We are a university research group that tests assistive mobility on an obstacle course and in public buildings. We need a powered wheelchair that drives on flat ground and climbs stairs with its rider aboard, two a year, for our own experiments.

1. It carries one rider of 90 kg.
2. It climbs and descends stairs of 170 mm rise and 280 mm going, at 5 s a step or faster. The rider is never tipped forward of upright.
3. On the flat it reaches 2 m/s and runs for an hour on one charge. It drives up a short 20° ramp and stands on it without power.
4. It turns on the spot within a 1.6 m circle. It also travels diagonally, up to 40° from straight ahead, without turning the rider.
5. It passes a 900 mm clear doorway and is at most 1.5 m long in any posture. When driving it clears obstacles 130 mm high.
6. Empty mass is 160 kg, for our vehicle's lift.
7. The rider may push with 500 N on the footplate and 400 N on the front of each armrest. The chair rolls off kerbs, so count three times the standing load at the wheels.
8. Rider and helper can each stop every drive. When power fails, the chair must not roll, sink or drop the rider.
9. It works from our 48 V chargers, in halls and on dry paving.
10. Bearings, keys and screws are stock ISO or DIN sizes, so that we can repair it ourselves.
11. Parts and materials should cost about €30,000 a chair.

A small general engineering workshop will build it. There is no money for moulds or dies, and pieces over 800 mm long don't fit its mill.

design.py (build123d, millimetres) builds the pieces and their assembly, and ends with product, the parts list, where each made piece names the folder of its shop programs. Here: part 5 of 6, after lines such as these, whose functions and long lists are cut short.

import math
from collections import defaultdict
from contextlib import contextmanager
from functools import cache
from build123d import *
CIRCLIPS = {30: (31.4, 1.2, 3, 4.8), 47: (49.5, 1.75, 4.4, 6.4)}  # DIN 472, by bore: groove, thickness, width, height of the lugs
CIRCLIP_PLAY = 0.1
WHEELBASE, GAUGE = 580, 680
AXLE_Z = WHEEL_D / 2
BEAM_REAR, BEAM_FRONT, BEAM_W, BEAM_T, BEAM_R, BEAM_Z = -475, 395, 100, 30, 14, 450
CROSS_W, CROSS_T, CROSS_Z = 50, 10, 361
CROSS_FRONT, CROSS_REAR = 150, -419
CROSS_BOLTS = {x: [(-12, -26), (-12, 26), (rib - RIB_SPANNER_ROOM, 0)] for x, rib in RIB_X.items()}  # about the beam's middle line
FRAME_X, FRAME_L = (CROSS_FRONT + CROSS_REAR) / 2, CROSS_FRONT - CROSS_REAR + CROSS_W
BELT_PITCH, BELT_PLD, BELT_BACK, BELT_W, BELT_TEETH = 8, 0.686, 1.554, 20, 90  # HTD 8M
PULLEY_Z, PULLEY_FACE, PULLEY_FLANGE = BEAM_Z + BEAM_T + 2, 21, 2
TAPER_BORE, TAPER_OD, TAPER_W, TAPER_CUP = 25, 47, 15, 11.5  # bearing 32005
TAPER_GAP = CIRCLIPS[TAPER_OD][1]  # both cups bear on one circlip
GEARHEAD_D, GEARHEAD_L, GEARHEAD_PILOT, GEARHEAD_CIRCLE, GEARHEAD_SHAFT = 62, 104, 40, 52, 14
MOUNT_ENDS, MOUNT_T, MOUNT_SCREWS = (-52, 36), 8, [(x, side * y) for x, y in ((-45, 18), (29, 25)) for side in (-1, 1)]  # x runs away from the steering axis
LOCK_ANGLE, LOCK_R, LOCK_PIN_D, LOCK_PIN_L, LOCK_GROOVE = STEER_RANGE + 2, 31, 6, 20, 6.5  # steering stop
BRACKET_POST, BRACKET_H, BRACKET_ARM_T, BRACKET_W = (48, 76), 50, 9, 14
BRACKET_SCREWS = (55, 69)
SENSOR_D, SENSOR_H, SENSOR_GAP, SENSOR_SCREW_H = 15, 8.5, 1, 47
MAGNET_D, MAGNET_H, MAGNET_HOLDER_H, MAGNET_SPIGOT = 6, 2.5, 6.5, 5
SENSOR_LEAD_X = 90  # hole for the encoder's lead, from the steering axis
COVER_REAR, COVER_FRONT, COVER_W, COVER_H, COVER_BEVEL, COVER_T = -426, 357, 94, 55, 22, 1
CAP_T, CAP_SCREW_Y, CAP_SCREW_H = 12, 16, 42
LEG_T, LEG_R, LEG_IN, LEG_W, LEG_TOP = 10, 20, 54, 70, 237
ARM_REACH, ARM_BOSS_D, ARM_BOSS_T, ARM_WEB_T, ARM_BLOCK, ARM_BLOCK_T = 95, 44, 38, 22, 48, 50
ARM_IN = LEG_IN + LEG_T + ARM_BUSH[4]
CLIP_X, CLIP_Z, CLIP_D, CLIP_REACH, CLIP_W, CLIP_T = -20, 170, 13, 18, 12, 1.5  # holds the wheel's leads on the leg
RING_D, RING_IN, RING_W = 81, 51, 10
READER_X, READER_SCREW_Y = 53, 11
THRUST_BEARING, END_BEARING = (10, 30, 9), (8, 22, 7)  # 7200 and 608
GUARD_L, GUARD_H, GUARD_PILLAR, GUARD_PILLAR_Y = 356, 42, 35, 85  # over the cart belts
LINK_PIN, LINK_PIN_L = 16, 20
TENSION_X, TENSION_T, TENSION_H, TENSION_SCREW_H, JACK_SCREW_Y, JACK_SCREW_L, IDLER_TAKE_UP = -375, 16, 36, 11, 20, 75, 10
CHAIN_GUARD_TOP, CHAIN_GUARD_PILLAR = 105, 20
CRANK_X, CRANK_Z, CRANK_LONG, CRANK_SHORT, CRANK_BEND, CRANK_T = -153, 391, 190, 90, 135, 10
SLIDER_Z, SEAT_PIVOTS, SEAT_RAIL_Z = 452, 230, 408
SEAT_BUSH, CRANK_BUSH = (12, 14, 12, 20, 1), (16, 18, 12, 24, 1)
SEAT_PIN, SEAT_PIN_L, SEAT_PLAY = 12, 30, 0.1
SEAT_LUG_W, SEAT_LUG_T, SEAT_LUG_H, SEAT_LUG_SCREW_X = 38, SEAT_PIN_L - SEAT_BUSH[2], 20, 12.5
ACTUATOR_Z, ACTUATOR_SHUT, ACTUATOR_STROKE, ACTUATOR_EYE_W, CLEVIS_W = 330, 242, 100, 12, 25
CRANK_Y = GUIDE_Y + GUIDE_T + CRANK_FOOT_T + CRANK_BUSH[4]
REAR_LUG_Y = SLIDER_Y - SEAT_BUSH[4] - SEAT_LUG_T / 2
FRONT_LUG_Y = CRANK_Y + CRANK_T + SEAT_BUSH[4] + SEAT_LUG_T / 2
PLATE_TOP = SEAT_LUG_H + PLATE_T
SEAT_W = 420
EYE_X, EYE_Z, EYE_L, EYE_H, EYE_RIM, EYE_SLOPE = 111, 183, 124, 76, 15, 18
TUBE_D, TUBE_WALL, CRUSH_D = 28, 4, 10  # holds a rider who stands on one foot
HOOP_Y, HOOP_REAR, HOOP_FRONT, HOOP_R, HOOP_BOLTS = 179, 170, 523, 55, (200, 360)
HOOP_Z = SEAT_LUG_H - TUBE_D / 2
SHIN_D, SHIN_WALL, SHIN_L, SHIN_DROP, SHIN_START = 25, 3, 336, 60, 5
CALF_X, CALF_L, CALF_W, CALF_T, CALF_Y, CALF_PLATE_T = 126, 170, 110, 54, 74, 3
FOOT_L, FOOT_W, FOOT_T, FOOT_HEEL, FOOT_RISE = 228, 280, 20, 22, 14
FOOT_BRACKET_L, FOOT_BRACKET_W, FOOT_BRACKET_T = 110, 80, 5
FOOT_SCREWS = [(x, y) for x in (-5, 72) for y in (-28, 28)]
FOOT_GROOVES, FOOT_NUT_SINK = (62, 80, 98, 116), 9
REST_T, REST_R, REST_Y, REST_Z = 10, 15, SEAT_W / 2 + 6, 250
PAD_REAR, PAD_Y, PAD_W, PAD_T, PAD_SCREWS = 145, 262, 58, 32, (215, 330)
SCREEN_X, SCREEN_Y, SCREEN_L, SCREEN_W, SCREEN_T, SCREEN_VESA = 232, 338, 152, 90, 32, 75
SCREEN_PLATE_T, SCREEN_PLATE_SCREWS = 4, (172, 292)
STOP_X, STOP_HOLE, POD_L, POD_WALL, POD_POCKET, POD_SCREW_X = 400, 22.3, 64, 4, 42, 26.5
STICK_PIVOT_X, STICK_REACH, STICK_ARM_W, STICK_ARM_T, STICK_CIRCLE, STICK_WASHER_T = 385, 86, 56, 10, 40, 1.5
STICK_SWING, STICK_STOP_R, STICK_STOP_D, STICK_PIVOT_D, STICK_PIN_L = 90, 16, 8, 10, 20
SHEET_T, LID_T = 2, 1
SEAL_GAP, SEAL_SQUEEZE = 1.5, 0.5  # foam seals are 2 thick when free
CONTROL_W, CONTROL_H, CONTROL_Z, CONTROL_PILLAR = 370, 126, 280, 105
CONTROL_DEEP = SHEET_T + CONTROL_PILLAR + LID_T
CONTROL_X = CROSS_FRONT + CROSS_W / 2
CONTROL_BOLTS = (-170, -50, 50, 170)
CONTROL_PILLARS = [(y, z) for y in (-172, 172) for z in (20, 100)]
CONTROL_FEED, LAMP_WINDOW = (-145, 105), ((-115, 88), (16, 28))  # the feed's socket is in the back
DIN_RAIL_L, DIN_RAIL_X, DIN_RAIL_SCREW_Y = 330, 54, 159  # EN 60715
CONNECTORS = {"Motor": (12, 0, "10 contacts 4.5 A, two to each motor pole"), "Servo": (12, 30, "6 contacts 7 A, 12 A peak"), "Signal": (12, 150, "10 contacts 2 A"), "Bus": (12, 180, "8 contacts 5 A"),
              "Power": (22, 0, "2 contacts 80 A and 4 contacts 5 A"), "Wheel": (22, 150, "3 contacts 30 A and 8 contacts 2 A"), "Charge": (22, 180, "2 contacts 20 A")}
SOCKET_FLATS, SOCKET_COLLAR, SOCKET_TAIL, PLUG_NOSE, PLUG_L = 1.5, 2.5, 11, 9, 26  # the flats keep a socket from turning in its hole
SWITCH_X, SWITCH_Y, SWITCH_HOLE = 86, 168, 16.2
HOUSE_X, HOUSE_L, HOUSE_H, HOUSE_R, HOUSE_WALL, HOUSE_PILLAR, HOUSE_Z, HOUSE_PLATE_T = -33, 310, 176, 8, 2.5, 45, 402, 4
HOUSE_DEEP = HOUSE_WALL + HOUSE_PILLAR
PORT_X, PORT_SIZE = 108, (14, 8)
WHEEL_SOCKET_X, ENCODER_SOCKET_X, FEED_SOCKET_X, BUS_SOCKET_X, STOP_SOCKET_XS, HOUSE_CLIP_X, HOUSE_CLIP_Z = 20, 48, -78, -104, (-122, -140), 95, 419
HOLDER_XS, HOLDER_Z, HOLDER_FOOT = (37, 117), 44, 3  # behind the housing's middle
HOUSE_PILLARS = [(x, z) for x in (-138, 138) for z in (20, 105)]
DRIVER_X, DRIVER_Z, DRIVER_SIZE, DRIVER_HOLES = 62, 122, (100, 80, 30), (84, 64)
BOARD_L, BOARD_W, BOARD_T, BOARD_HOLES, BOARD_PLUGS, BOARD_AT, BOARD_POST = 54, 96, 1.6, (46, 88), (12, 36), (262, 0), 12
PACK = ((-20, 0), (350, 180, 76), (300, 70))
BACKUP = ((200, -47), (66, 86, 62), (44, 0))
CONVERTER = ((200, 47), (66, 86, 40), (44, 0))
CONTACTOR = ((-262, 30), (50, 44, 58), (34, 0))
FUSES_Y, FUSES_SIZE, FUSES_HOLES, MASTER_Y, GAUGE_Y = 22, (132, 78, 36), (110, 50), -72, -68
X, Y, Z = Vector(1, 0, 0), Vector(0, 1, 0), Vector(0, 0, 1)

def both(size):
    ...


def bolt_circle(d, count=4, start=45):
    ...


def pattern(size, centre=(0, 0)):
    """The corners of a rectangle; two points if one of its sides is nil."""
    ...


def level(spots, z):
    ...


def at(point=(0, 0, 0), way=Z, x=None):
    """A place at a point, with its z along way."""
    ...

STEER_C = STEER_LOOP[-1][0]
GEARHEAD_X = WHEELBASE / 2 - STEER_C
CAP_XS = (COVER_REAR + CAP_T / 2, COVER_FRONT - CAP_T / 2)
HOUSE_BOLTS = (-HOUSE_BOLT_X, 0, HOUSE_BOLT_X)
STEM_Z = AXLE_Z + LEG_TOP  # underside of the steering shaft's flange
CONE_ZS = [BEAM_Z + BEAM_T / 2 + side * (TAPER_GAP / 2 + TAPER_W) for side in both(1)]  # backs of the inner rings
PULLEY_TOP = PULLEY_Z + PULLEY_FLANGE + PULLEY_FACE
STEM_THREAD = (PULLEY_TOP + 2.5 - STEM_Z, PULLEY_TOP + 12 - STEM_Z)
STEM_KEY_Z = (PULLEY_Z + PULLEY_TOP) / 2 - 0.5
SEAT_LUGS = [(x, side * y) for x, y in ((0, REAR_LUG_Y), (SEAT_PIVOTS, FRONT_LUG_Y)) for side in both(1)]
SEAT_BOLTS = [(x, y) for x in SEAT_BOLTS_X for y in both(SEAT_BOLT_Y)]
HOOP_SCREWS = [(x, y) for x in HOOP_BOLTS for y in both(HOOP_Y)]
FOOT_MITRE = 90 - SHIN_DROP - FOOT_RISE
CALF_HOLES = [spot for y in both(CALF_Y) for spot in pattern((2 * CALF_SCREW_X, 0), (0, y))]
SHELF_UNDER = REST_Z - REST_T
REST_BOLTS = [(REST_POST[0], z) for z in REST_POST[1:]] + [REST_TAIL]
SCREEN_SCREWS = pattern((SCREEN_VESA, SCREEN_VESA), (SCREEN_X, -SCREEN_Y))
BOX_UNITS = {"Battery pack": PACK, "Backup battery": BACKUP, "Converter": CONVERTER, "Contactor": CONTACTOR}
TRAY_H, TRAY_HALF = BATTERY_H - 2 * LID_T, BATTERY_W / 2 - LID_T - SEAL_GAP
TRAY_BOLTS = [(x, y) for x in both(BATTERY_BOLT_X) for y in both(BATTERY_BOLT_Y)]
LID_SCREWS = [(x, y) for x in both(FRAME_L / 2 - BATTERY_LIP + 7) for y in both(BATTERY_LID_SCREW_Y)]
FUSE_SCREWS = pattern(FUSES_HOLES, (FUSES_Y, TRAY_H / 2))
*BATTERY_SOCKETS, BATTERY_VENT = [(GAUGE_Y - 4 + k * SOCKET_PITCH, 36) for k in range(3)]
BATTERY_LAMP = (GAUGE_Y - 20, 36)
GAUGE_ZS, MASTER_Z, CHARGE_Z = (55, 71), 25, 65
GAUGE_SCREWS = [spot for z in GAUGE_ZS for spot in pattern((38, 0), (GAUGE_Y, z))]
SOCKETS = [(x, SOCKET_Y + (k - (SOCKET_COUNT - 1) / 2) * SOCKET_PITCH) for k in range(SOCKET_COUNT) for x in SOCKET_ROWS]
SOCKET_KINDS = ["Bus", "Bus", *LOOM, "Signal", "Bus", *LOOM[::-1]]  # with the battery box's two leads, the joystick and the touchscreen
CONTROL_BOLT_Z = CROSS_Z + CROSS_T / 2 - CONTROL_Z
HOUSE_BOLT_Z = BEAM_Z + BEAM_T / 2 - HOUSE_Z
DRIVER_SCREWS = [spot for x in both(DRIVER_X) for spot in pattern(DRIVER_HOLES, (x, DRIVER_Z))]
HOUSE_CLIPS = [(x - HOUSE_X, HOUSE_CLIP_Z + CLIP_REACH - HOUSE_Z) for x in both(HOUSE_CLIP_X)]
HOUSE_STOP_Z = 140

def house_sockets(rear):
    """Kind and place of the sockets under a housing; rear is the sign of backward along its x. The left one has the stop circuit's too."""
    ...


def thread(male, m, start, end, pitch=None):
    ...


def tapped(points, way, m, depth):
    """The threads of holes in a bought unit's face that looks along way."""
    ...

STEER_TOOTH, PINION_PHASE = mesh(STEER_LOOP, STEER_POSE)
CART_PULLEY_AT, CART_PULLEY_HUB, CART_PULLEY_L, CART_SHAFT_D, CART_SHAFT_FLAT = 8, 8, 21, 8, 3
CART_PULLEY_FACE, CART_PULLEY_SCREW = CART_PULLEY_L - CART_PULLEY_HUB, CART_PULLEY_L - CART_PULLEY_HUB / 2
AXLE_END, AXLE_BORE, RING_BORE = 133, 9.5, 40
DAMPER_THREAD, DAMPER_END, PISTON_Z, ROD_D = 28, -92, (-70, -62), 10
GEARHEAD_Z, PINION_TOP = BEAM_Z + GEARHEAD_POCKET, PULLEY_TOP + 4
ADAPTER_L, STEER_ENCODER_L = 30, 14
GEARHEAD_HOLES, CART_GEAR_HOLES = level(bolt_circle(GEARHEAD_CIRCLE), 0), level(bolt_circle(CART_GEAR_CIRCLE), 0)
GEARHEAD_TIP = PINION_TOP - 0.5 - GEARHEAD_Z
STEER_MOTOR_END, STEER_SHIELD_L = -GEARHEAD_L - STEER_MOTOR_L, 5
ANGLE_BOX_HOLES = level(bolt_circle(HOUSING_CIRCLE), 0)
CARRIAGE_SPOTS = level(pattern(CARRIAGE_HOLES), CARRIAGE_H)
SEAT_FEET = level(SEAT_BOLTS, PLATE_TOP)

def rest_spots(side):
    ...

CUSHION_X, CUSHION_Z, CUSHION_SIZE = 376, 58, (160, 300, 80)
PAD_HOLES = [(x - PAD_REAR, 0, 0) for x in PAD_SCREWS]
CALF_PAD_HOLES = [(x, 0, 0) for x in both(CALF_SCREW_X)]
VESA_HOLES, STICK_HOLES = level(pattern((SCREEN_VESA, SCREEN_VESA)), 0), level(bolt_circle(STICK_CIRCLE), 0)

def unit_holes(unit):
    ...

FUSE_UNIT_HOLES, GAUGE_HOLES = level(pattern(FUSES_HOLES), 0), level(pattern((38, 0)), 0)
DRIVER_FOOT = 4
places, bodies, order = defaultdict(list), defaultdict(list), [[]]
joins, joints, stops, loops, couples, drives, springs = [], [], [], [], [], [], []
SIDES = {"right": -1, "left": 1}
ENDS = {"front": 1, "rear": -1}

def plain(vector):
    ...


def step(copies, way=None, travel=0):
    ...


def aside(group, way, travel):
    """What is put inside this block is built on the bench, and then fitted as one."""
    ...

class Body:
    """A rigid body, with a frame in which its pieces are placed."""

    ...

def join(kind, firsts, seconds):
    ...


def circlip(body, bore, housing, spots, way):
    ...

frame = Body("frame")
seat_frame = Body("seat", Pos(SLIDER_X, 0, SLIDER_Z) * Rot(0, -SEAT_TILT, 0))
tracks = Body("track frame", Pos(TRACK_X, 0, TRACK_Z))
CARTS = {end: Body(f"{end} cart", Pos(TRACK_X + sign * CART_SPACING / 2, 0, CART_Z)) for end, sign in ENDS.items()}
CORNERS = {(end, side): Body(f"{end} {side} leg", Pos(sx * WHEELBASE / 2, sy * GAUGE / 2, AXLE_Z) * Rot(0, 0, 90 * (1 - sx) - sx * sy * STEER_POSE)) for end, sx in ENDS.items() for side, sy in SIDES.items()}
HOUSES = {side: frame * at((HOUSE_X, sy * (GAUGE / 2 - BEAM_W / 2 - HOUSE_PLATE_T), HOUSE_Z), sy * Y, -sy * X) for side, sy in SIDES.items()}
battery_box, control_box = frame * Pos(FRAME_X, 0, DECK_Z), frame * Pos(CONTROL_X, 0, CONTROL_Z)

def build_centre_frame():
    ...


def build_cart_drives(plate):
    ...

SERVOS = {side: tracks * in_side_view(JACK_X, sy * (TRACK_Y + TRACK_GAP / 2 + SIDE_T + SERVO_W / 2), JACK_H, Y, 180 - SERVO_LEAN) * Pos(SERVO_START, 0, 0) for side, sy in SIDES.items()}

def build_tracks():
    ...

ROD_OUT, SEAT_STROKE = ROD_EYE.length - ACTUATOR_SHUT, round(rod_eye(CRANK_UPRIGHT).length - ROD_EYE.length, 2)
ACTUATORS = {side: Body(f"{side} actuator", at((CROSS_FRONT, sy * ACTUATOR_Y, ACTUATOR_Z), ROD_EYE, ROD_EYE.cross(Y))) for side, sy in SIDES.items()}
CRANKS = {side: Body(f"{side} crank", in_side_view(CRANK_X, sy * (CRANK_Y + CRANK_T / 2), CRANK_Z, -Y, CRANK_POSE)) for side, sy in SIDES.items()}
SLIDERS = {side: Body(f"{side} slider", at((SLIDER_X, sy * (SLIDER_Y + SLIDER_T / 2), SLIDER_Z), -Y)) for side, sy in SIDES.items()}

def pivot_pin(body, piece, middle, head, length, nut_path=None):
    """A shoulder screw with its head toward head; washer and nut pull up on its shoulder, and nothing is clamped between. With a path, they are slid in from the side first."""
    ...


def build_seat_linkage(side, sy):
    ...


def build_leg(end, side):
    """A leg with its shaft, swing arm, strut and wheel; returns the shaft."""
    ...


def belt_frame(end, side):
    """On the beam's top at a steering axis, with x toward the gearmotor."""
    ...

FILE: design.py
def build_side(side, sy):
    """A beam with its two steering drives and legs."""
    middle, top, units = frame * Pos(0, sy * GAUGE / 2, 0), BEAM_Z + BEAM_T, {}
    with aside(f"{side} beam", Z, 240):
        beam = middle.put("Side beam", Pos(0, 0, BEAM_Z))
        circlip(middle, TAPER_OD, beam, [Pos(x, 0, BEAM_Z + (BEAM_T - TAPER_GAP) / 2) for x in both(WHEELBASE / 2)], Z)
        for way in (Z, -Z):
            cups = [at((x, 0, BEAM_Z + BEAM_T / 2 + way.Z * TAPER_GAP / 2), way) for x in both(WHEELBASE / 2)]
            join("press", middle.put("Taper bearing cup", *cups, way=way, travel=18), beam)
        for end, sx in ENDS.items():
            case = belt_frame(end, side) * Pos(STEER_C, 0, GEARHEAD_Z - top)
            shaft = case.named(f"{end} {side} pinion") * Rot(0, 0, -sx * sy * PINION_PHASE)
            with aside(shaft.name, -Z, 62):
                parts = [case.add(f"Steering {piece}")[0] for piece in ("gearhead", "motor flange", "motor", "motor shield", "motor encoder")] + shaft.add("Steering gearhead shaft")
                units[end] = shaft, step(parts)
                case.put("Gearhead mount", way=Z, travel=50)
                case.fit("Countersunk screw M5x16", level(bolt_circle(GEARHEAD_CIRCLE), MOUNT_T), Z)
            case.fit("Washer M5", level(MOUNT_SCREWS, top - GEARHEAD_Z), Z, 8)
            case.fit("Cap screw M5x16", level(MOUNT_SCREWS, top + 1 - GEARHEAD_Z), Z, 24)  # tightened once the belt is taut
    middle.fit("Hexagon bolt M8x25", [(x + dx, dy, BEAM_Z - CROSS_T) for x in (CROSS_REAR, CROSS_FRONT) for dx, dy in CROSS_BOLTS[x]], -Z)
    for end, sx in ENDS.items():
        leg_body, axis, (shaft, parts), name = CORNERS[end, side] * Pos(0, 0, -AXLE_Z), belt_frame(end, side), units[end], f"{end} {side} steering"
        with aside(leg_body.name, -Z, 80):
            build_leg(end, side)
        leg_body.put("Taper bearing cone", Pos(0, 0, CONE_ZS[1] - TAPER_W), way=Z, travel=55)
        leg_body.put("Key 8x7x20", Pos(0, 0, STEM_KEY_Z), way=X, travel=6)
        with aside(f"{name} pulley", Z, 50):
            pulley = leg_body.put("Steering pulley", Pos(0, 0, PULLEY_Z))
            join("press", leg_body.put("Steering stop pin", Pos(0, LOCK_R, top - LOCK_GROOVE + 0.5), way=-Z, travel=16), pulley)
        leg_body.fit("Bearing nut", [(0, 0, PULLEY_TOP)], Z, 16)
        pinion = shaft.put("Motor pulley", at((0, 0, PINION_TOP - GEARHEAD_Z), -Z), way=Z, travel=28)
        shaft.fit("Large washer M5", [(0, 0, PINION_TOP - GEARHEAD_Z)], Z, 5)
        shaft.fit("Button screw M5x12", [(0, 0, PINION_TOP + 2 - GEARHEAD_Z)], Z)
        belt = axis.wind("Steering belt", at((0, 0, PULLEY_TOP + 0.5 - BELT_W / 2 - top), -sx * sy * Z))
        axis.put("Encoder bracket", way=Z, travel=45)
        axis.fit("Cap screw M4x50", [(x, 0, BRACKET_H - 8) for x in BRACKET_SCREWS], Z, 62)
        axis.put("Steering angle sensor", Pos(0, 0, STEM_Z + STEM_THREAD[1] + MAGNET_HOLDER_H + SENSOR_GAP - top), way=Z, travel=14)
        axis.fit("Set screw M3x5", [(-SENSOR_D / 2 - 5, 0, SENSOR_SCREW_H)], -X)
        shaft.named("frame").joint(shaft.name, "hinge", shaft, (0, 0, 0), Z)
        couples.append({"follows": shaft.name, "drive": name, "between": pinion + pulley, "belt": belt})
        drives.append({"joint": name, "by": [parts[0], parts[-1]], "rated": 73, "peak": 100, "speed": 45, "brake": False})
    middle.put("Cover cap", *[at((x, 0, top), sy * X, sy * Y) for x in CAP_XS], way=Z, travel=10)
    middle.fit("Cap screw M4x50", [(x, y, top + CAP_SCREW_H) for x in CAP_XS for y in both(CAP_SCREW_Y)], Z, 65)
    middle.put("Belt cover", Pos((COVER_REAR + COVER_FRONT) / 2, 0, top) * Rot(0, 0, 90 * (1 - sy)), way=Z, travel=60)
    middle.fit("Button screw M4x12", [(x, 0, top + COVER_H) for x in CAP_XS], Z)


def panel_button(panel, wall, unit, top, contacts=None):
    """A 22 mm button or switch in a wall whose outside is z = 0."""
    step(panel.add(f"{unit} body") + panel.add(top), panel.way(Z), 16)
    panel.put(contacts or f"{unit} contacts", Pos(0, 0, -wall), way=-Z, travel=45 if contacts else 14)


def panel_socket(box, kind, point, way, wall):
    """Returns what its plug needs."""
    socket = box.fit(f"{kind} socket", [point], way, 14)
    box.fit(f"Ring nut M{CONNECTORS[kind][0]}", [Vector(point) - way * wall], -way, 12)
    return box, kind, Vector(point) + way * SOCKET_COLLAR, way, socket


def plug_in(sockets):
    for box, kind, point, way, socket in sockets:
        join("snap", box.fit(f"{kind} plug", [point], way, 12), socket)


def build_wheel_controllers(side):
    """The frame has z = 0 on the plate's inner face, and z outboard."""
    house, sy = HOUSES[side], SIDES[side]
    with aside(f"{side} wheel controllers", house.way(-Z), 20):
        house.put("Controller plate", at((0, 0, HOUSE_PLATE_T / 2), -sy * Z, -sy * X))
        house.fit("Wheel controller", [(x, DRIVER_Z, 0) for x in both(DRIVER_X)], -Z, 10)
        house.fit("Cap screw M4x8", level(DRIVER_SCREWS, -DRIVER_FOOT), -Z)
        house.fit(f"Male pillar M4x{HOUSE_PILLAR}", level(HOUSE_PILLARS, 0), -Z, 10)
        house.put("Cable clip", *[at((-sy * x, y, HOUSE_PLATE_T), Z, -Y) for x, y in HOUSE_CLIPS], way=Z, travel=5)
        house.fit("Button screw M4x8", [(-sy * x, y, HOUSE_PLATE_T + 2 * CLIP_T) for x, y in HOUSE_CLIPS], Z)
    house.fit("Button screw M5x12", [(x, HOUSE_BOLT_Z, 0) for x in HOUSE_BOLTS], -Z)
    pan = house * Pos(0, 0, -HOUSE_DEEP)
    with aside(f"{side} housing", house.way(-Z), 50):
        shell = pan.put(f"{side.title()} controller housing")
        sockets = [panel_socket(pan, kind, point, -Y, HOUSE_WALL) for kind, point in house_sockets(sy)]
        join("glue", pan.fit("Service port", [(x, HOUSE_H, HOUSE_DEEP / 2) for x in both(PORT_X)], Y, 12), shell)
        holders = [(sy * x, HOLDER_Z) for x in HOLDER_XS]
        pan.put("Loom holder", *[at(spot, -Z, -X) for spot in level(holders, 0)], way=-Z, travel=5)
        pan.fit("Button screw M4x12", level(holders, -HOLDER_FOOT), -Z)
        pan.fit("Lock nut M4", level(holders, HOUSE_WALL), Z, 9)
        if side == "left":
            panel_button(pan * at((HOUSE_L / 2, HOUSE_STOP_Z, HOUSE_DEEP / 2), X), HOUSE_WALL, "Stop button", "Stop button head")
        join("glue", pan.put("Housing seal", Pos(0, 0, HOUSE_DEEP - SEAL_GAP), way=Z, travel=5), shell)
    pan.fit("Button screw M4x8", level(HOUSE_PILLARS, 0), -Z)
    plug_in(sockets)


def build_battery_box():
    """Its lid slides off backward, and the tray after it, with the seat in place."""
    box, end = battery_box, FRAME_L / 2
    with aside("battery box", Z, 110):
        tray = box.put("Battery tray")
        join("press", box.fit("Clinch nut M4", level(LID_SCREWS, TRAY_H - SHEET_T), -Z, 5), tray)
        box.fit("Fuse unit", [(-end, FUSES_Y, TRAY_H / 2)], -X, 14)
        box.fit("Button screw M4x8", [(SHEET_T - end, y, z) for y, z in FUSE_SCREWS], X)
        panel_button(box * at((-end, MASTER_Y, MASTER_Z), -X), SHEET_T, "Master switch", "Master switch knob")
        panel_socket(box, "Charge", (-end, MASTER_Y, CHARGE_Z), -X, SHEET_T)
        box.fit("Charge gauge", [(end, GAUGE_Y, z) for z in GAUGE_ZS], X, 10)
        box.fit("Button screw M3x6", [(end - SHEET_T, y, z) for y, z in GAUGE_SCREWS], -X)
        sockets = [panel_socket(box, "Bus", (end, y, z), X, SHEET_T) for y, z in BATTERY_SOCKETS]
        for piece, nut, spot in (("Vent plug", "Ring nut M12", BATTERY_VENT), ("Panel lamp", "Ring nut M8", BATTERY_LAMP)):
            box.fit(piece, [(end, *spot)], X, 16)
            box.fit(nut, [(end - SHEET_T, *spot)], -X, 14)
        posts = pattern(BOARD_HOLES, BOARD_AT)
        box.fit("Pillar M3x12", level(posts, SHEET_T), Z, 10)
        box.fit("Button screw M3x6", level(posts, 0), -Z)
        box.put("Stop board", Pos(*BOARD_AT, SHEET_T + BOARD_POST), way=Z, travel=10)
        order[-1][-1] = {"put": order[-1][-1]["put"], "path": [[0, 0, 10], [-30, 0, 0], [0, 0, 80]]}
        box.fit("Button screw M3x6", level(posts, SHEET_T + BOARD_POST + BOARD_T), Z, 25)
        for name, (centre, _, holes) in BOX_UNITS.items():
            box.put(name, Pos(*centre, SHEET_T), way=Z, travel=90)
            box.fit("Button screw M5x10", level(pattern(holes, centre), 0), -Z)
        for sy in both(1):
            join("glue", box.put("Battery seal", Rot(0, 0, 90 * (1 - sy)), way=sy * Y, travel=5), tray)
    box.fit("Button screw M5x10", level(TRAY_BOLTS, SHEET_T), Z)
    with aside("battery lid", Z, 90):
        lid = box.put("Battery lid", Pos(0, 0, TRAY_H))
        join("glue", box.put("Battery side", *[Rot(0, 0, 90 * (1 - sy)) for sy in both(1)], way=Z, travel=90), lid)
    box.fit("Button screw M4x8", level(LID_SCREWS, TRAY_H + LID_T), Z)
    return sockets


MODULES = [("Industrial PC", 90, 1), ("CANopen module", 24, 1), ("DC motor module", 24, 4), ("Servo module", 24, 2), ("Analogue input module", 12, 2), ("Digital input module", 12, 1),
           ("Digital output module", 12, 1)]
MODULES_HALF = sum(wide * count for _, wide, count in MODULES) / 2


def build_control_box():
    box = control_box
    with aside("controller box", X, 30):
        tray = box.put("Controller tray")
        sockets = [panel_socket(box, kind, (x, y, CONTROL_H), Z, SHEET_T) for kind, (x, y) in zip(SOCKET_KINDS, SOCKETS)]
        feed = panel_socket(box, "Power", (0, *CONTROL_FEED), -X, SHEET_T)
        box.fit("Push switch", [(SWITCH_X, y, CONTROL_H) for y in both(SWITCH_Y)], Z, 16)
        box.fit("Ring nut M16", [(SWITCH_X, y, CONTROL_H - SHEET_T) for y in both(SWITCH_Y)], -Z, 14)
        with aside("modules", X, 110):
            rail, y = box.put("DIN rail", at((DIN_RAIL_X, 0, SHEET_T), Z, Y)), -MODULES_HALF
            for name, wide, count in MODULES:
                for _ in range(count):
                    join("snap", box.put(name, at((DIN_RAIL_X, y, SHEET_T), Z, Y), way=Z, travel=95), rail)
                    y += wide
        box.fit("Button screw M4x8", [(DIN_RAIL_X, y, 0) for y in both(DIN_RAIL_SCREW_Y)], -Z)
        box.fit("Lock nut M4", [(DIN_RAIL_X, y, SHEET_T + 1) for y in both(DIN_RAIL_SCREW_Y)], Z, 8)
        box.fit(f"Pillar M4x{CONTROL_PILLAR}", [(SHEET_T, y, z) for y, z in CONTROL_PILLARS], X, 110)
        box.fit("Button screw M4x8", [(0, y, z) for y, z in CONTROL_PILLARS], -X)
        join("glue", box.put("Controller seal", way=X, travel=110), tray)
    box.fit("Button screw M5x10", [(SHEET_T, y, CONTROL_BOLT_Z) for y in CONTROL_BOLTS], X)
    with aside("controller lid", X, 110):
        lid = box.put("Controller lid")
        join("glue", box.fit("Lamp window", [(CONTROL_DEEP - LID_T, *LAMP_WINDOW[0])], -X, 5), lid)
    box.fit("Button screw M4x8", [(CONTROL_DEEP, y, z) for y, z in CONTROL_PILLARS], X)
    return sockets + [feed]


def build_leg_rest():
    shin = seat_frame * Pos(HOOP_FRONT, 0, HOOP_Z) * Rot(0, SHIN_DROP, 0)
    foot, calf = shin * Pos(SHIN_L, 0, 0) * Rot(0, FOOT_MITRE - 90, 0), shin * Pos(CALF_X, 0, -SHIN_D / 2 - CALF_PLATE_T)
    with aside("leg rest", seat_frame.way(-Z), 20):
        hoop = seat_frame.put("Leg rest hoop", Pos(0, 0, HOOP_Z))
        join("weld", seat_frame.fit("Crush sleeve", level(HOOP_SCREWS, HOOP_Z - TUBE_D / 2), Z, 30), hoop)
        tube = shin.put("Shin tube", way=X, travel=20)
        join("weld", hoop + foot.put("Foot bracket", Pos(0, 0, -FOOT_BRACKET_T), way=-Z, travel=10) + calf.put("Calf plate", way=-Z, travel=10), tube)
        join("press", seat_frame.fit("Tube plug", [(HOOP_REAR, y, HOOP_Z) for y in both(HOOP_Y)], -X, 14), hoop)
        foot.put("Footplate", Pos(0, 0, -FOOT_BRACKET_T - FOOT_T), way=-Z, travel=10)
        foot.fit("Button screw M6x25", level(FOOT_SCREWS, 0), Z)
        foot.fit("Lock nut M6", level(FOOT_SCREWS, FOOT_NUT_SINK - FOOT_BRACKET_T - FOOT_T), -Z, 12)
        calf.fit("Calf pad", [(0, y, CALF_PLATE_T) for y in both(CALF_Y)], Z, 10)
        calf.fit("Button screw M6x12", level(CALF_HOLES, 0), -Z)
    seat_frame.fit("Button screw M6x50", level(HOOP_SCREWS, PLATE_TOP), Z)
    seat_frame.fit("Washer M6", level(HOOP_SCREWS, HOOP_Z - TUBE_D / 2), -Z, 14)
    seat_frame.fit("Lock nut M6", level(HOOP_SCREWS, HOOP_Z - TUBE_D / 2 - 1.6), -Z, 14)


joystick = Body("joystick arm", seat_frame.frame * Pos(STICK_PIVOT_X, -PAD_Y, SHELF_UNDER - STICK_WASHER_T - STICK_ARM_T))


def build_armrest(side, sy):
    bar = seat_frame.put(f"{side.title()} armrest frame", way=sy * Y, travel=20)
    seat_frame.fit("Button screw M8x20", [(x, sy * (REST_Y + REST_T), z) for x, z in REST_BOLTS], sy * Y)
    seat_frame.put(f"{side.title()} arm pad", Pos(PAD_REAR, sy * PAD_Y, REST_Z), way=Z, travel=10)
    seat_frame.fit("Button screw M6x20", [(x, sy * PAD_Y, SHELF_UNDER) for x in PAD_SCREWS], -Z)
    if side == "left":
        pod = seat_frame * Pos(STOP_X, PAD_Y, REST_Z)
        pod.put("Stop button pod", way=Z, travel=10)
        pod.fit("Button screw M4x20", [(x, 0, -REST_T) for x in both(POD_SCREW_X)], -Z)
        return panel_button(pod * Pos(0, 0, PAD_T), POD_WALL, "Stop button", "Stop button head", "Armrest stop contacts")
    seat_frame.put("Screen plate", Pos(0, 0, SHELF_UNDER - SCREEN_PLATE_T), way=-Z, travel=10)
    seat_frame.fit("Button screw M6x12", [(x, -PAD_Y, SHELF_UNDER - SCREEN_PLATE_T) for x in SCREEN_PLATE_SCREWS], -Z)
    seat_frame.put("Touchscreen", Pos(SCREEN_X, -SCREEN_Y, SHELF_UNDER), way=Z, travel=10)
    seat_frame.fit("Button screw M4x12", level(SCREEN_SCREWS, SHELF_UNDER - SCREEN_PLATE_T), -Z)
    pivot, stick = joystick.named("seat"), joystick * Pos(STICK_REACH, 0, STICK_ARM_T)
    pivot.put("Friction washer", Pos(0, 0, STICK_ARM_T), way=-Z, travel=10)
    with aside("joystick", seat_frame.way(-Z), 50):
        arm = joystick.put("Joystick arm")
        pin = joystick.put("Stop pin", Pos(STICK_STOP_R, 0, 0), way=Z, travel=12)
        step(stick.add("Joystick base") + stick.add("Joystick handle"), stick.way(Z), 10)
        stick.fit("Button screw M4x16", level(bolt_circle(STICK_CIRCLE), -STICK_ARM_T), -Z)
    join("press", pin, arm)
    washer = pivot.fit("Washer M10", [(0, 0, 0)], -Z, 5)
    pivot.fit("Disc spring stack", [(0, 0, -2)], -Z, 5)
    pivot.fit("Joystick pin", [(0, 0, STICK_ARM_T + STICK_WASHER_T)], -Z, 36)
    pivot.joint("joystick swing", "hinge", joystick, (0, 0, STICK_ARM_T / 2), -Z, (0, STICK_SWING), holds_by=washer + arm)
    stops.extend({"joint": "joystick swing", "at": limit, "between": pin + bar} for limit in (0, STICK_SWING))


def build_seat():
    with aside("seat", Z, 60):
        plate = seat_frame.put("Seat plate", Pos(0, 0, SEAT_LUG_H))
        seat_frame.put("Seat lug", *[at((x, y, 0), Y) for x, y in SEAT_LUGS], way=-Z, travel=10)
        seat_frame.fit("Button screw M6x20", [(x + dx, y, PLATE_TOP) for x, y in SEAT_LUGS for dx in both(SEAT_LUG_SCREW_X)], Z)
        build_leg_rest()
        eyes = [Pos(EYE_X, sy * (SEAT_W / 2 - 1), EYE_Z) * Rot(0, EYE_SLOPE, 0) * Rot(0, 0, 90 * (1 - sy)) * Rot(0, -EYE_SLOPE, 0) for sy in both(1)]
        step(seat_frame.add("Bucket seat") + seat_frame.add("Seat eye", *eyes) + seat_frame.add("Thigh cushion", Pos(CUSHION_X, 0, CUSHION_Z)), seat_frame.way(Z), 10)
        seat_frame.fit("Button screw M8x20", level(SEAT_BOLTS, SEAT_LUG_H), -Z)
        for side, sy in SIDES.items():
            build_armrest(side, sy)
    for k, (side, sy) in enumerate(SIDES.items(), 1):
        pivot_pin(seat_frame, "Seat pin", (0, sy * (REAR_LUG_Y + SEAT_BUSH[2] / 2), 0), sy * Y, SEAT_PIN_L, [[0, 0, -8], [-150, 0, 0]])
        pivot_pin(seat_frame, "Seat pin", (SEAT_PIVOTS, sy * (FRONT_LUG_Y - SEAT_BUSH[2] / 2), 0), -sy * Y, SEAT_PIN_L, [[0, 0, -40], [400, 0, 0]])
        order[-1][-1] = {"put": order[-1][-1]["put"], "path": [[0, -sy * 48, 0], [FRAME_L / 2, 0, 0]]}
        stops.append({"joint": f"{side} seat stroke", "at": SEAT_STROKE, "between": plate + [f"Seat post-{k}"]})
        seat_frame.pin(CRANKS[side], (SEAT_PIVOTS, sy * (CRANK_Y + CRANK_T / 2), 0), Y)
    SLIDERS["right"].joint("seat tilt", "hinge", seat_frame, (0, 0, 0), -Z, (-2, 34))
    SLIDERS["left"].pin(seat_frame, (0, 0, 0), Z)


def build():
    plate = build_centre_frame()
    build_cart_drives(plate)
    build_tracks()
    for side, sy in SIDES.items():
        build_seat_linkage(side, sy)
    for side, sy in SIDES.items():
        build_side(side, sy)
        build_wheel_controllers(side)
    battery_sockets = build_battery_box()
    plug_in(battery_sockets + build_control_box())
    build_seat()


# ================================================================ parts list
ALUMINIUM, STRONG, SHEET = "aluminium 6061-T6", "aluminium 7075-T6", "aluminium 5052-H32"
STEEL, WELDED, SHAFT, TOUGH = "mild steel S235", "structural steel S355", "steel C45", "alloy steel 42CrMo4"
BLACK = "#17181a paint"
MADE = {
    (ALUMINIUM, "aluminium"): ["Side beam", "Centre bar", "Gearhead mount", "Encoder bracket", "Magnet holder", "Swing arm A", "Swing arm B", "Drive plate", "Cart motor mount", "Spindle support",
                               "Cart plate", "Nut housing", "Cart lug", "Track lug", "Link bar", "Link web", "Track frame", "Outer track plate", "Inner track plate", "Track spacer", "Track post",
                               "Jack spacer", "Drive spacer", "Idler spacer", "Bearing housing", "Inner housing", "Tension bar", "Right guide plate", "Left guide plate", "Slider plate", "Bell crank",
                               "Seat lug", "Seat post", "Actuator lug", "Controller plate"],
    (ALUMINIUM, BLACK): ["Seat plate", "Screen plate", "Joystick arm"],
    (STRONG, "aluminium"): ["Steering pulley", "Motor pulley", "Drive pulley", "Idler pulley"],
    (SHEET, BLACK): ["Belt cover", "Belt guard", "Right armrest frame", "Left armrest frame"],
    (SHEET, "aluminium"): ["Battery tray", "Battery lid", "Battery side", "Controller tray", "Controller lid", "Right chain guard", "Left chain guard", "Lap shim"],
    (WELDED, BLACK): ["Front cross-member", "Rear cross-member", "Front rib", "Rear rib", "Leg A", "Leg B", "Leg rest hoop", "Crush sleeve", "Shin tube", "Calf plate", "Foot bracket"],
    (TOUGH, "blackened steel"): ["Steering shaft", "Pivot sleeve", "Strut stud", "Crank stud"],
    (SHAFT, "blackened steel"): ["Drive shaft", "Jack shaft", "Idler axle", "Link stop"],
    ("brass C260", "brass"): ["Bearing shield"],
    ("spring steel", BLACK): ["Strut spring"],
    ("acetal (POM)", "black plastic"): ["Cover cap", "Stop button pod", "Jack sleeve", "Chain shoe"],
    ("PETG", BLACK): ["Right controller housing", "Left controller housing"],
    ("HDPE", "black plastic"): ["Slide strip"],
    ("HDPE", "#3a3d42 plastic"): ["Footplate"],
    ("FR4", "green plastic"): ["Stop board"],
}
STANDARDS = {"Cap screw": "ISO4762", "Button screw": "ISO7380", "Countersunk screw": "ISO10642", "Hexagon bolt": "ISO4017", "Set screw": "ISO4026", "Lock nut": "ISO10511",
             "Thin nut": "ISO4035", "Washer": "ISO7089", "Clinch nut": "CLINCH", "Magnet": "MAGNET"}


def bought(name, material, finish, grams, threads=()):
    return {"bought": name, "material": material, "finish": finish, "grams": grams} | ({"threads": list(threads)} if threads else {})


def unit(name, parts):
    return {piece: bought(name, *rest) for piece, rest in parts.items()}


def pin_entry(d, shoulder, m, length, grams):
    """The shoulder is sold up to 0.25 longer than its name."""
    return bought(f"shoulder screw {d} x {shoulder}, M{m} x {length}, 12.9, with locking patch", "alloy steel 12.9", "blackened steel", grams, [thread(True, m, (0, 0, 0), (0, 0, -length))])


def panel_thread(d, pitch, length=13):
    return [thread(True, d, (0, 0, 0), (0, 0, -length), pitch)]


def ends_tapped(m, length, depth):
    return tapped([(0, 0, length)], Z, m, depth) + tapped([(0, 0, 0)], -Z, m, depth)


CONTACT_THREAD = [thread(False, 22, (0, 0, 0), (0, 0, -14), 1.5)]
BOUGHT = {
    **unit("hub motor 48 V 500 W, gearless, one-sided axle, with spring-applied twin-disc brake 60 N m and hand release, 10 x 3.0 rim and tyre", {
        "Hub axle": (SHAFT, "blackened steel", 1280, [thread(True, 16, (0, 0, ARM_IN + ARM_BLOCK_T), (0, 0, AXLE_END), 1.5)]),
        "Hub stator": ("electrical steel M400-50A", "grey steel", 2745), "Hub winding": ("copper", "copper", 1500), "Hall board": ("FR4", "green plastic", 5),
        "Hub rim": ("aluminium A356", BLACK, 2040), "Hub back iron": (STEEL, "grey steel", 1060), "Hub magnets": ("neodymium", "nickel", 510), "Hub inner cover": ("aluminium A380", BLACK, 640),
        "Hub outer cover": ("aluminium A380", BLACK, 630), "Hub centre ring": (ALUMINIUM, "aluminium", 15), "Hub cover screw": ("stainless steel 304", "stainless steel", 3),
        "Hub bearing inner ring": ("bearing steel 100Cr6", "ground steel", 28), "Hub bearing outer ring": ("bearing steel 100Cr6", "ground steel", 52), "Tyre": ("rubber", "#1c1b1a rubber", 2310),
        "Hub brake": (STEEL, "zinc steel", 710), "Hub brake armature": (STEEL, "zinc steel", 210), "Hub brake disc": (ALUMINIUM, "grey steel", 130), "Hub release": ("PA6", "#3a3d42 plastic", 4)}),
    "Encoder ring": bought("magnetic encoder ring 81, bore 40", "stainless steel 430", "bright steel", 150),
    "Encoder reader": bought("magnetic encoder read head 5 V, 32768 steps", "PA6", "black plastic", 12),
    **unit("hydraulic damper, 150 between eyes, spaced to 17.6 stroke", {
        "Damper body": (ALUMINIUM, "aluminium", 110, [thread(True, DAMPER_THREAD, (0, 0, -18), (0, 0, -44), 1)]), "Damper rod": (SHAFT, "chrome", 110),
        "Bump rubber": ("rubber NR", "black rubber", 6)}),
    "Spring collar": bought("spring collar M28 x 1", ALUMINIUM, "aluminium", 20, [thread(False, DAMPER_THREAD, (0, 0, -3), (0, 0, 8), 1)]),
    **unit("DC gear motor 48 V 200 W, 50 mm, planetary gearhead 62 mm 236:1, encoder 500", {
        "Steering gearhead": (SHAFT, BLACK, 1050, tapped(GEARHEAD_HOLES, Z, 5, 10)), "Steering gearhead shaft": (SHAFT, "bright steel", 250, tapped([(0, 0, GEARHEAD_TIP)], Z, 5, 13)),
        "Steering motor flange": (ALUMINIUM, "aluminium", 200), "Steering motor": (SHAFT, BLACK, 1075), "Steering motor shield": (ALUMINIUM, "aluminium", 25),
        "Steering motor encoder": ("PA6", "#2a2c30 plastic", 30)}),
    "Steering angle sensor": bought("absolute magnetic encoder 15 mm, 24 V, output 0 to 10 V", ALUMINIUM, "aluminium", 8),
    "Steering belt": bought("high-torque timing belt HTD 8M with carbon cords, 20 wide, endless, 720 long", "rubber CR", "black rubber", 75),
    "Taper bearing cup": bought("taper roller bearing cup 32005", "bearing steel 100Cr6", "ground steel", 36),
    "Taper bearing cone": bought("taper roller bearing cone 32005", "bearing steel 100Cr6", "ground steel", 74),
    **unit("angular contact ball bearing 7200, 10 x 30 x 9", {"Bearing 7200 inner ring": ("bearing steel 100Cr6", "ground steel", 9), "Bearing 7200 outer ring": ("bearing steel 100Cr6", "ground steel", 21)}),
    **{f"Bearing {size} {which} ring": {"bought": f"BEARING {size}"} for size in (608, 6004) for which in ("inner", "outer")},
    **unit("sealed ball bearing 6005, 25 x 47 x 12", {"Bearing 6005 inner ring": ("bearing steel 100Cr6", "ground steel", 28), "Bearing 6005 outer ring": ("bearing steel 100Cr6", "ground steel", 52)}),
    **unit("sealed double-row ball bearing 3005, 25 x 47 x 16", {"Bearing 3005 inner ring": ("bearing steel 100Cr6", "ground steel", 37), "Bearing 3005 outer ring": ("bearing steel 100Cr6", "ground steel", 68)}),
    **unit("DC gear motor 48 V 200 W, 40 mm, planetary gearhead 42 mm 26:1, spring-applied brake 24 V with hand release, encoder 500", {
        "Cart gearmotor": (SHAFT, BLACK, 940, tapped(CART_GEAR_HOLES, Z, 4, 10)), "Cart gearmotor shaft": (SHAFT, "bright steel", 45)}),
    **unit("ball screw and nut 14 x 4, thread 545 long", {
        "Ball screw": ("bearing steel 100Cr6", "bright steel", 620, [thread(True, THRUST_BEARING[0], (0, 0, 0), (0, 0, -CART_PULLEY_AT), 1)]), "Ball nut": ("bearing steel 100Cr6", "grey steel", 150)}),
    **{piece: bought(f"timing pulley HTD 5M, 20 teeth, {kind}, bore 8, keyway 2", ALUMINIUM, "aluminium", grams, tapped([(0, 10, CART_PULLEY_SCREW)], Y, 4, 6))
       for piece, kind, grams in (("Spindle pulley", "flanged", 27), ("Cart motor pulley", "plain", 25))},
    "Cart belt": bought("high-torque timing belt HTD 5M, 9 wide, endless, 320 long", "rubber CR", "black rubber", 10),
    "Lift rail": bought("profile rail 20, 574 long", "bearing steel 100Cr6", "ground steel", 1270),
    "Seat rail": bought("profile rail 20, 214 long", "bearing steel 100Cr6", "ground steel", 470),
    "Carriage": bought("ball carriage for profile rail 20, 17.8 kN", "bearing steel 100Cr6", "grey steel", 300, tapped(CARRIAGE_SPOTS, Z, 5, 6.5)),
    "Draw-wire potentiometer": bought("draw-wire potentiometer 10 k, 500 mm", "PA6", "black plastic", 60),
    "Wire eye": bought("draw-wire end sleeve for M4", "brass C360", "brass", 4),
    **unit("servomotor 48 V 180 W, 1.3 N m at 4.5 A, with spring-applied brake 24 V and resolver, on angle gearbox 40:1 with hollow shaft 20", {
        "Servo motor": (ALUMINIUM, "#2e3136 paint", 2000), "Angle gearbox": (ALUMINIUM, "aluminium", 1150, tapped(ANGLE_BOX_HOLES, Z, 5, 12)), "Angle gearbox shaft": (SHAFT, "bright steel", 480)}),
    "Track": bought("cleated rubber track, timing belt T20, 50 wide, endless, 2100 long", "rubber NR", "black rubber", 1150),
    "Chain": bought("roller chain 06B-1, simplex, 11 kN, 82 pitches, riveted endless", SHAFT, "blackened steel", 320),
    "Large sprocket": bought("sprocket 06B-1, 28 teeth, bore 25, two keyways 8", SHAFT, "bright steel", 415),
    "Small sprocket": bought("sprocket 06B-1, 16 teeth, bore 20, two keyways 6", SHAFT, "bright steel", 147),
    **unit("linear actuator 48 V 2500 N, 5 mm/s, stroke 100, self-locking, forked rod, Hall sensor and end switches", {
        "Actuator case": (ALUMINIUM, "aluminium", 800), "Actuator rod": ("stainless steel 304", "stainless steel", 210)}),

    **unit("bucket seat, low back, upholstered glass-fibre shell", {
        "Bucket seat": ("foam on glass-fibre shell", "#9c1a1e fabric", 4600, tapped(SEAT_FEET, -Z, 8, 15) + tapped(rest_spots(1), Y, 8, 14) + tapped(rest_spots(-1), -Y, 8, 14)),
        "Seat eye": ("ABS", "#77787a plastic", 45), "Thigh cushion": ("foam", "#1b1b1c fabric", 160)}),
    "Right arm pad": bought("wheelchair arm pad 280 x 58", "polyurethane on steel plate", "#1d1e20 plastic", 200, tapped(PAD_HOLES, -Z, 6, 13)),
    "Left arm pad": bought("wheelchair arm pad 221 x 58", "polyurethane on steel plate", "#1d1e20 plastic", 160, tapped(PAD_HOLES, -Z, 6, 13)),
    "Calf pad": bought("wheelchair calf pad 170 x 110", "polyurethane on steel plate", "#3a3d42 plastic", 240, tapped(CALF_PAD_HOLES, -Z, 6, 13)),
    "Touchscreen": bought("touchscreen panel 24 V 8 W, VESA 75", "ABS", "#1d1e20 plastic", 480, tapped(VESA_HOLES, -Z, 4, 13)),
    **unit("two-axis joystick with potentiometers and dead man's button", {
        "Joystick base": ("PA6", "#1d1e20 plastic", 150, tapped(STICK_HOLES, -Z, 4, 9)), "Joystick handle": ("PA6", "#1d1e20 plastic", 60)}),
    **unit("latching red mushroom stop button 22 mm", {"Stop button body": ("PA6", "black plastic", 14, panel_thread(22, 1.5)), "Stop button head": ("PA6", "red plastic", 14)}),
    "Stop button contacts": bought("shrouded contact block 1 NC, 24 V 3 A, with ring nut M22", "PA6", "black plastic", 35, CONTACT_THREAD),
    "Armrest stop contacts": bought("shrouded contact block 2 NC, 24 V 3 A, with ring nut M22", "PA6", "#3a3d42 plastic", 50, CONTACT_THREAD),
    **unit("battery master switch operator 22 mm", {"Master switch body": ("PA6", "black plastic", 14, panel_thread(22, 1.5)), "Master switch knob": ("PA6", "red plastic", 10)}),
    "Master switch contacts": bought("isolator block 48 V 100 A, with ring nut M22", "PA6", "black plastic", 110, CONTACT_THREAD),
    "Battery pack": bought("lithium iron phosphate pack 48 V 20 Ah 100 A, with protection board, thermistor and fused charge lead", "ABS", "#23406e plastic", 8200, tapped(unit_holes(PACK), -Z, 5, 10)),
    "Backup battery": bought("lithium iron phosphate backup pack 48 V 1.1 Ah, with protection board, thermistor and diode", "ABS", "#23406e plastic", 650, tapped(unit_holes(BACKUP), -Z, 5, 10)),
    "Converter": bought("DC-DC converter 48 V to 24 V 150 W", ALUMINIUM, "aluminium", 300, tapped(unit_holes(CONVERTER), -Z, 5, 10)),
    "Contactor": bought("contactor 48 V 100 A, coil 24 V 0.3 A, with mirror contact", "PA6", "black plastic", 330, tapped(unit_holes(CONTACTOR), -Z, 5, 10)),
    "Fuse unit": bought("electronic fuse unit 48 V 100 A, sealed, six outputs, three of them with soft start and enable input", ALUMINIUM, BLACK, 420, tapped(FUSE_UNIT_HOLES, -Z, 4, 9)),
    "Charge gauge": bought("sealed bar charge gauge 48 V", "ABS", "#2f8f5b plastic", 7, tapped(GAUGE_HOLES, -Z, 3, 6)),
    "Wheel controller": bought("brushless motor controller 48 V 30 A, CANopen, with brake output", ALUMINIUM, "#2a2c30 paint", 240),
    "Industrial PC": bought("industrial PC 24 V 15 W for DIN rail", "PC", "#c9cbcd plastic", 570),
    "CANopen module": bought("CANopen master module for DIN rail", "PC", "#c9cbcd plastic", 70),
    "DC motor module": bought("two-channel DC motor module 48 V 7 A with encoder inputs, for DIN rail", "PC", "#c9cbcd plastic", 90),
    "Servo module": bought("servo module 48 V, 9 A peak, with resolver input and brake output, for DIN rail", "PC", "#c9cbcd plastic", 95),
    "Analogue input module": bought("eight-channel analogue input module 0 to 10 V, for DIN rail", "PC", "#c9cbcd plastic", 55),
    "Digital input module": bought("eight-channel digital input module 24 V, for DIN rail", "PC", "#c9cbcd plastic", 55),
    "Digital output module": bought("four-channel digital output module 24 V 2 A, for DIN rail", "PC", "#c9cbcd plastic", 55),
    "DIN rail": bought("DIN rail EN 60715, 35 x 7.5, 330 long", "steel DC01", "zinc steel", 112),
    **{f"{kind} socket": bought(f"sealed push-pull panel socket {d} mm, key {key}, {contacts}", "PA6", "black plastic", round(d**2 / 24), panel_thread(d, 1, SOCKET_TAIL)) for kind, (d, key, contacts) in CONNECTORS.items()},
    **{f"{kind} plug": bought(f"sealed push-pull cable plug {d} mm, key {key}, {contacts}", "PA6", "black plastic", round(d**2 / 18)) for kind, (d, key, contacts) in CONNECTORS.items()},
    **{f"Ring nut M{d}": bought(f"slotted ring nut M{d} x 1", "brass C360", "nickel", round(0.16 * (d + 2), 1), [thread(False, d, (0, 0, 0), (0, 0, 3), 1)]) for d in (8, 12, 16, 22)},
    "Push switch": bought("sealed square push switch 16 mm, 24 V 3 A", "PA6", "black plastic", 10, panel_thread(16, 1)),
    "Panel lamp": bought("sealed panel lamp 8 mm, 24 V", "PA6", "#8d9094 plastic", 3, panel_thread(8, 1)),
    "Vent plug": bought("pressure vent plug M12 x 1 with membrane", "PA6", "black plastic", 3, panel_thread(12, 1)),
    "Service port": bought("sealed USB-C panel socket with adhesive flange", "PA6", "#c9cbcd plastic", 3),
    "Lamp window": bought("self-adhesive clear window foil 26 x 38", "PC", "#8d9094 plastic", 0.6),
    **{piece: bought(f"self-adhesive foam seal strip 2 thick, {length} long", "rubber EPDM foam", "black rubber", round(length / 500, 1))
       for piece, length in (("Battery seal", 830), ("Controller seal", 1400), ("Housing seal", 950))},
    "Cable clip": bought("P-clip for a bundle of 13, for M4", "PA6", "black plastic", 2),
    "Pillar M3x12": bought("hexagon standoff M3 x 12, female-female", "brass C360", "nickel", 2, tapped([(0, 0, BOARD_POST)], Z, 3, BOARD_POST)),
    f"Pillar M4x{CONTROL_PILLAR}": bought(f"hexagon standoff M4 x {CONTROL_PILLAR}, female-female", ALUMINIUM, "aluminium", 12, ends_tapped(4, CONTROL_PILLAR, 10)),
    **{f"Male pillar M4x{length}": bought(f"hexagon standoff M4 x {length} + 6, male-female", "brass C360", "nickel", round(0.35 * length), tapped([(0, 0, length)], Z, 4, 10) + [thread(True, 4, (0, 0, 0), (0, 0, -6))])
       for length in (CHAIN_GUARD_PILLAR, GUARD_PILLAR, HOUSE_PILLAR)},
    "Arm bush": bought("flanged composite bush 25 x 28 x 16.5", "steel strip with bronze and PTFE lining", "tin-plated steel", 20),
    "Link bush": bought("flanged composite bush 16 x 18 x 17", "steel strip with bronze and PTFE lining", "tin-plated steel", 9),
    "Seat bush": bought("flanged composite bush 12 x 14 x 12", "steel strip with bronze and PTFE lining", "tin-plated steel", 5),
    "Crank bush": bought("flanged composite bush 16 x 18 x 12", "steel strip with bronze and PTFE lining", "tin-plated steel", 7),
    **{f"Circlip {bore}": bought(f"bore circlip DIN 472 {bore} x {thick}, groove {groove} x {thick + CIRCLIP_PLAY:g}", "spring steel", "blackened steel", round(bore**2 * thick / 600, 1)) | {"flexible": True}
       for bore, (groove, thick, *_) in CIRCLIPS.items()},
    "Bearing nut": bought("self-locking slotted bearing nut M16 x 1.5, 32 x 10", SHAFT, "zinc steel", 38, [thread(False, 16, (0, 0, 0), (0, 0, 10), 1.5)]),
    "Spindle nut": bought("self-locking slotted bearing nut M10 x 1, 18 x 7.5", SHAFT, "zinc steel", 9, [thread(False, 10, (0, 0, 0), (0, 0, 7.5), 1)]),
    "Jack screw": bought("fully threaded socket screw M6 x 75, 12.9, with locking patch", "alloy steel 12.9", "blackened steel", 17, [thread(True, 6, (0, 0, 0), (0, 0, -JACK_SCREW_L))]),
    "Cap screw M12x60": bought("cap screw ISO 4762 M12 x 60, 10.9", "alloy steel 10.9", "blackened steel", 65, [thread(True, 12, (0, 0, -24), (0, 0, -60))]),  # the swing arms' pivots
    "Tube plug": bought("ribbed end plug for round tube 28 x 4", "LDPE", "black plastic", 2),
    "Link pin": pin_entry(LINK_PIN, LINK_PIN_L, 12, 18, 79), "Seat pin": pin_entry(SEAT_PIN, SEAT_PIN_L, 10, 16, 49), "Actuator pin": pin_entry(SEAT_PIN, CLEVIS_W, 10, 16, 44),
    "Strut pin": pin_entry(12, 30, 10, 16, 49), "Joystick pin": pin_entry(STICK_PIVOT_D, STICK_PIN_L, 8, 13, 25),
    "Friction washer": bought("friction washer 10.2 x 22 x 1.5", "phenolic laminate", "brown plastic", 1),
    "Disc spring stack": bought("five disc springs DIN 2093 A, 20 x 10.2 x 1.1, 1520 N, stacked in series, 7.75 free", "spring steel", "blackened steel", 10),
    "Stop pin": bought("half-length grooved pin ISO 8745, 8 x 16", "free-cutting steel 11SMnPb30", "zinc steel", 6),
    "Steering stop pin": bought("hardened dowel pin ISO 8734, 6 m6 x 20", "bearing steel 100Cr6", "ground steel", 4.4),
    "Loom holder": bought("screw-on cable holder, opening loop 45 x 28, for M4", "PA6", "black plastic", 6),
    "Large washer M8": bought("large washer ISO 7093 M8", STEEL, "zinc steel", 6), "Large washer M5": bought("large washer ISO 7094 M5", STEEL, "zinc steel", 4),
    "Large washer M10": bought("large washer ISO 7093 M10", STEEL, "zinc steel", 12),
    **{f"Key {size}": bought(f"parallel key DIN6885 A {size}", SHAFT, "bright steel", grams) for size, grams in (("8x7x20", 8), ("8x7x28", 12), ("6x6x22", 6), ("6x6x32", 9), ("6x6x56", 15))},
}


def parts_list():
    pieces = {name: {"folder": name.lower().replace(" ", "_").replace("-", "_"), "material": material, "finish": finish} for (material, finish), names in MADE.items() for name in names}
    pieces["Steering shaft"]["threads"] = [thread(True, 16, (0, 0, STEM_THREAD[0]), (0, 0, STEM_THREAD[1]), 1.5)]
    for name in places:
        kind, _, size = name.rpartition(" ")
        if name not in pieces:
            pieces[name] = BOUGHT.get(name) or {"bought": f"{STANDARDS[kind]} {size}"}
    return pieces


# ================================================================ wiring
# Supply rails
#   48 V, 100 A: battery pack > master switch > fuse unit > contactor > the fuse unit's three soft-starting outputs, so that the contactor closes without load
#     2 x 40 A to the side housings: two wheel controllers each (18 A at peak torque) > hub motors, their brakes, and the wheel encoders
#     80 A to the controller box, whose modules pass 74 A at most: four two-channel DC motor modules (4 steering motors, 2 cart motors, 2 seat actuators)
#       and two servo modules (track motors with their resolvers)
#   48 V, three fused outputs ahead of the contactor: converter, charge gauges, and the backup battery, which keeps only the
#     wheel controllers' logic alive, so that they can short the phases
#   charger > socket at the rear > the pack's fused charge lead
#   24 V, 6 A: converter > computer, touchscreen, lamp, steering angle sensors and stop board
#   10 V: analogue input modules > joystick and draw-wire potentiometers; they also read the steering angle sensors
#   stop circuit, 24 V, fused at 2.5 A: stop board > helper's button > armrest button > two relays in series >
#     contactor's coil; the fuse unit's enable input; the digital input module;
#     the servo modules' brake outputs > both track brakes; the digital output module > both cart brakes
#   reset: push switch > the contactor's mirror contact > both relays, which then hold themselves in; a welded contactor bars it
#   either button takes the 48 V from all drives by contactor and fuse unit both, and lets all eight brakes fall
#   CANopen: master module > wheel controllers on both sides
BUS, ORANGE = "#6b3f8f plastic", "#e2701f plastic"
CHANNEL_Y, CHANNEL_Z, LANE = 197, 414, 7.5  # the looms run between the seat linkage and the side housings
DIP_Y, DIP_Z = (126, 150), 420  # beside the battery box they dip, to pass under the leg rest's hoop when the seat is upright
PLUG_TOP, PLUG_FOOT = CONTROL_Z + CONTROL_H + SOCKET_COLLAR + PLUG_L, HOUSE_Z - SOCKET_COLLAR - PLUG_L
HOUSE_Y = GAUGE / 2 - BEAM_W / 2 - HOUSE_PLATE_T - HOUSE_DEEP / 2
DRIVER_FOOT_Z = HOUSE_Z + DRIVER_Z - DRIVER_SIZE[1] / 2
FUSES_BACK = FRAME_X - FRAME_L / 2 - FUSES_SIZE[2]


def via(body, *points, sy=1):
    """Points of a cable on a body; sy takes them to the chair's other side."""
    return [(body, Vector(body.point(x, sy * y, z))) for x, y, z in points]


def lead(d, *runs, finish="black rubber", radius=0):
    """A cable from corner to corner, rounded as far as each stretch allows."""
    spots = [spot for run in runs for spot in run]
    chords = [b - a for (_, a), (_, b) in zip(spots, spots[1:])]
    ways = [chord.normalized() for chord in chords]
    wanted = [0] + [(radius or 4 * d) * math.tan(math.radians(a.get_angle(b)) / 2) for a, b in zip(ways, ways[1:])] + [0]
    shares = [min(1, (chord.length - 1) / (a + b or 1)) for chord, a, b in zip(chords, wanted, wanted[1:])]
    through = [[spots[0][0].name, plain(spots[0][1]), plain(ways[0])]]
    for k, (body, corner) in enumerate(spots[1:-1], 1):
        reach = wanted[k] * min(shares[k - 1], shares[k])
        through += [[body.name, plain(corner - ways[k - 1] * reach), plain(ways[k - 1])], [body.name, plain(corner + ways[k] * reach), plain(ways[k])]]
    return {"d": d, "finish": finish, "through": through + [[spots[-1][0].name, plain(spots[-1][1]), plain(ways[-1])]]}


def loom(sy, sockets):
    """Hands out the plugs of one side, each with a lane along the chair as far as some x."""
    free = zip(sockets, [(CHANNEL_Y + LANE * across, CHANNEL_Z + LANE * up) for up in range(3) for across in (3, 2, 1, 0)])

    def take(d, x_end=None):
        (x, y), (lane_y, lane_z) = next(free)
        x, y, top = x + CONTROL_X, sy * y, PLUG_TOP + 3.4 * d
        run = [(x, y, PLUG_TOP), (x, y, top), (x - 44, max(y, DIP_Y[0]), top), (x - 92, DIP_Y[1], DIP_Z)]
        stations = [] if x_end is None else [x_end] if x_end > 0 else [x - 140, x_end]
        return via(frame, *run, *[(along, lane_y, lane_z) for along in stations], sy=sy)

    return take


def into_housing(sy, x, under):
    """Up into a plug under a housing."""
    return via(frame, (x, HOUSE_Y, PLUG_FOOT - under), (x, HOUSE_Y, PLUG_FOOT), sy=sy)


def in_housing(sy, d, x, to, top=DRIVER_FOOT_Z, **more):
    """From a socket up to a wheel controller or the stop button."""
    tail = HOUSE_Z + SOCKET_TAIL
    return lead(d, via(frame, (x, HOUSE_Y, tail), (x, HOUSE_Y, tail + 18), (to, HOUSE_Y + 4, top - 18), (to, HOUSE_Y + 4, top), sy=sy), **more)


def corner_cables(end, side, plug):
    sx, sy = ENDS[end], SIDES[side]
    leg_body, hand, motor, hole = CORNERS[end, side], -sx * sy, sx * GEARHEAD_X, sx * (WHEELBASE / 2 - SENSOR_LEAD_X)
    arm, low, over = leg_body.named(f"{end} {side} arm"), GEARHEAD_Z + STEER_MOTOR_END - STEER_ENCODER_L / 2, BRACKET_H + 1.6
    yield lead(6, plug(6, motor + 45), via(frame, (motor, 238, 380), (motor, 238, low), (motor, GAUGE / 2 - 21, low), sy=sy))
    yield lead(3, plug(3, hole if sx < 0 else None), via(frame, (hole, 250, 440), (hole, GAUGE / 2, 440), sy=sy), via(belt_frame(end, side), (SENSOR_LEAD_X, 0, over), (SENSOR_D / 2, 0, over)), finish=BUS)
    # between the clips on the leg and on the controllers' plate, a loop under the beam gives 285 of lead; the far lock needs 230
    clear, reader, driver = CLIP_D / 2 + CLIP_T + 0.1, RING_IN + 7, HOUSE_X + sx * DRIVER_X
    for d, shift, start, socket, down, under in ((8, 2.2, [(0, AXLE_END, 0), (0, AXLE_END + 36, 0)], WHEEL_SOCKET_X, 60, 34),
                                                 (4, -4.2, [(READER_X, reader, 7), (READER_X, reader, 34), (42, AXLE_END, 50)], ENCODER_SOCKET_X, 68, 20)):
        x, y, z, plate = CLIP_X - CLIP_REACH + shift, LEG_IN + LEG_T + clear, HOUSE_CLIP_Z + shift, GAUGE / 2 - BEAM_W / 2 + clear
        loop = [(186, 322, z), (186, 378, z), (128, 378, z), (128, plate, z), (down, plate, z), (down, plate, PLUG_FOOT - under)]
        yield lead(d, via(arm, *start, sy=hand), via(leg_body, (x + 8, AXLE_END + 30 + shift, 100), (x, y, CLIP_Z - 40), (x, y, z - AXLE_Z), sy=hand),
                   via(frame, *[(sx * along, across, up) for along, across, up in loop], sy=sy), into_housing(sy, sx * socket, under), radius=24)
        yield in_housing(sy, d / 2, sx * socket, driver + (28 if sx < 0 else 0) + shift * 2 * -sx)
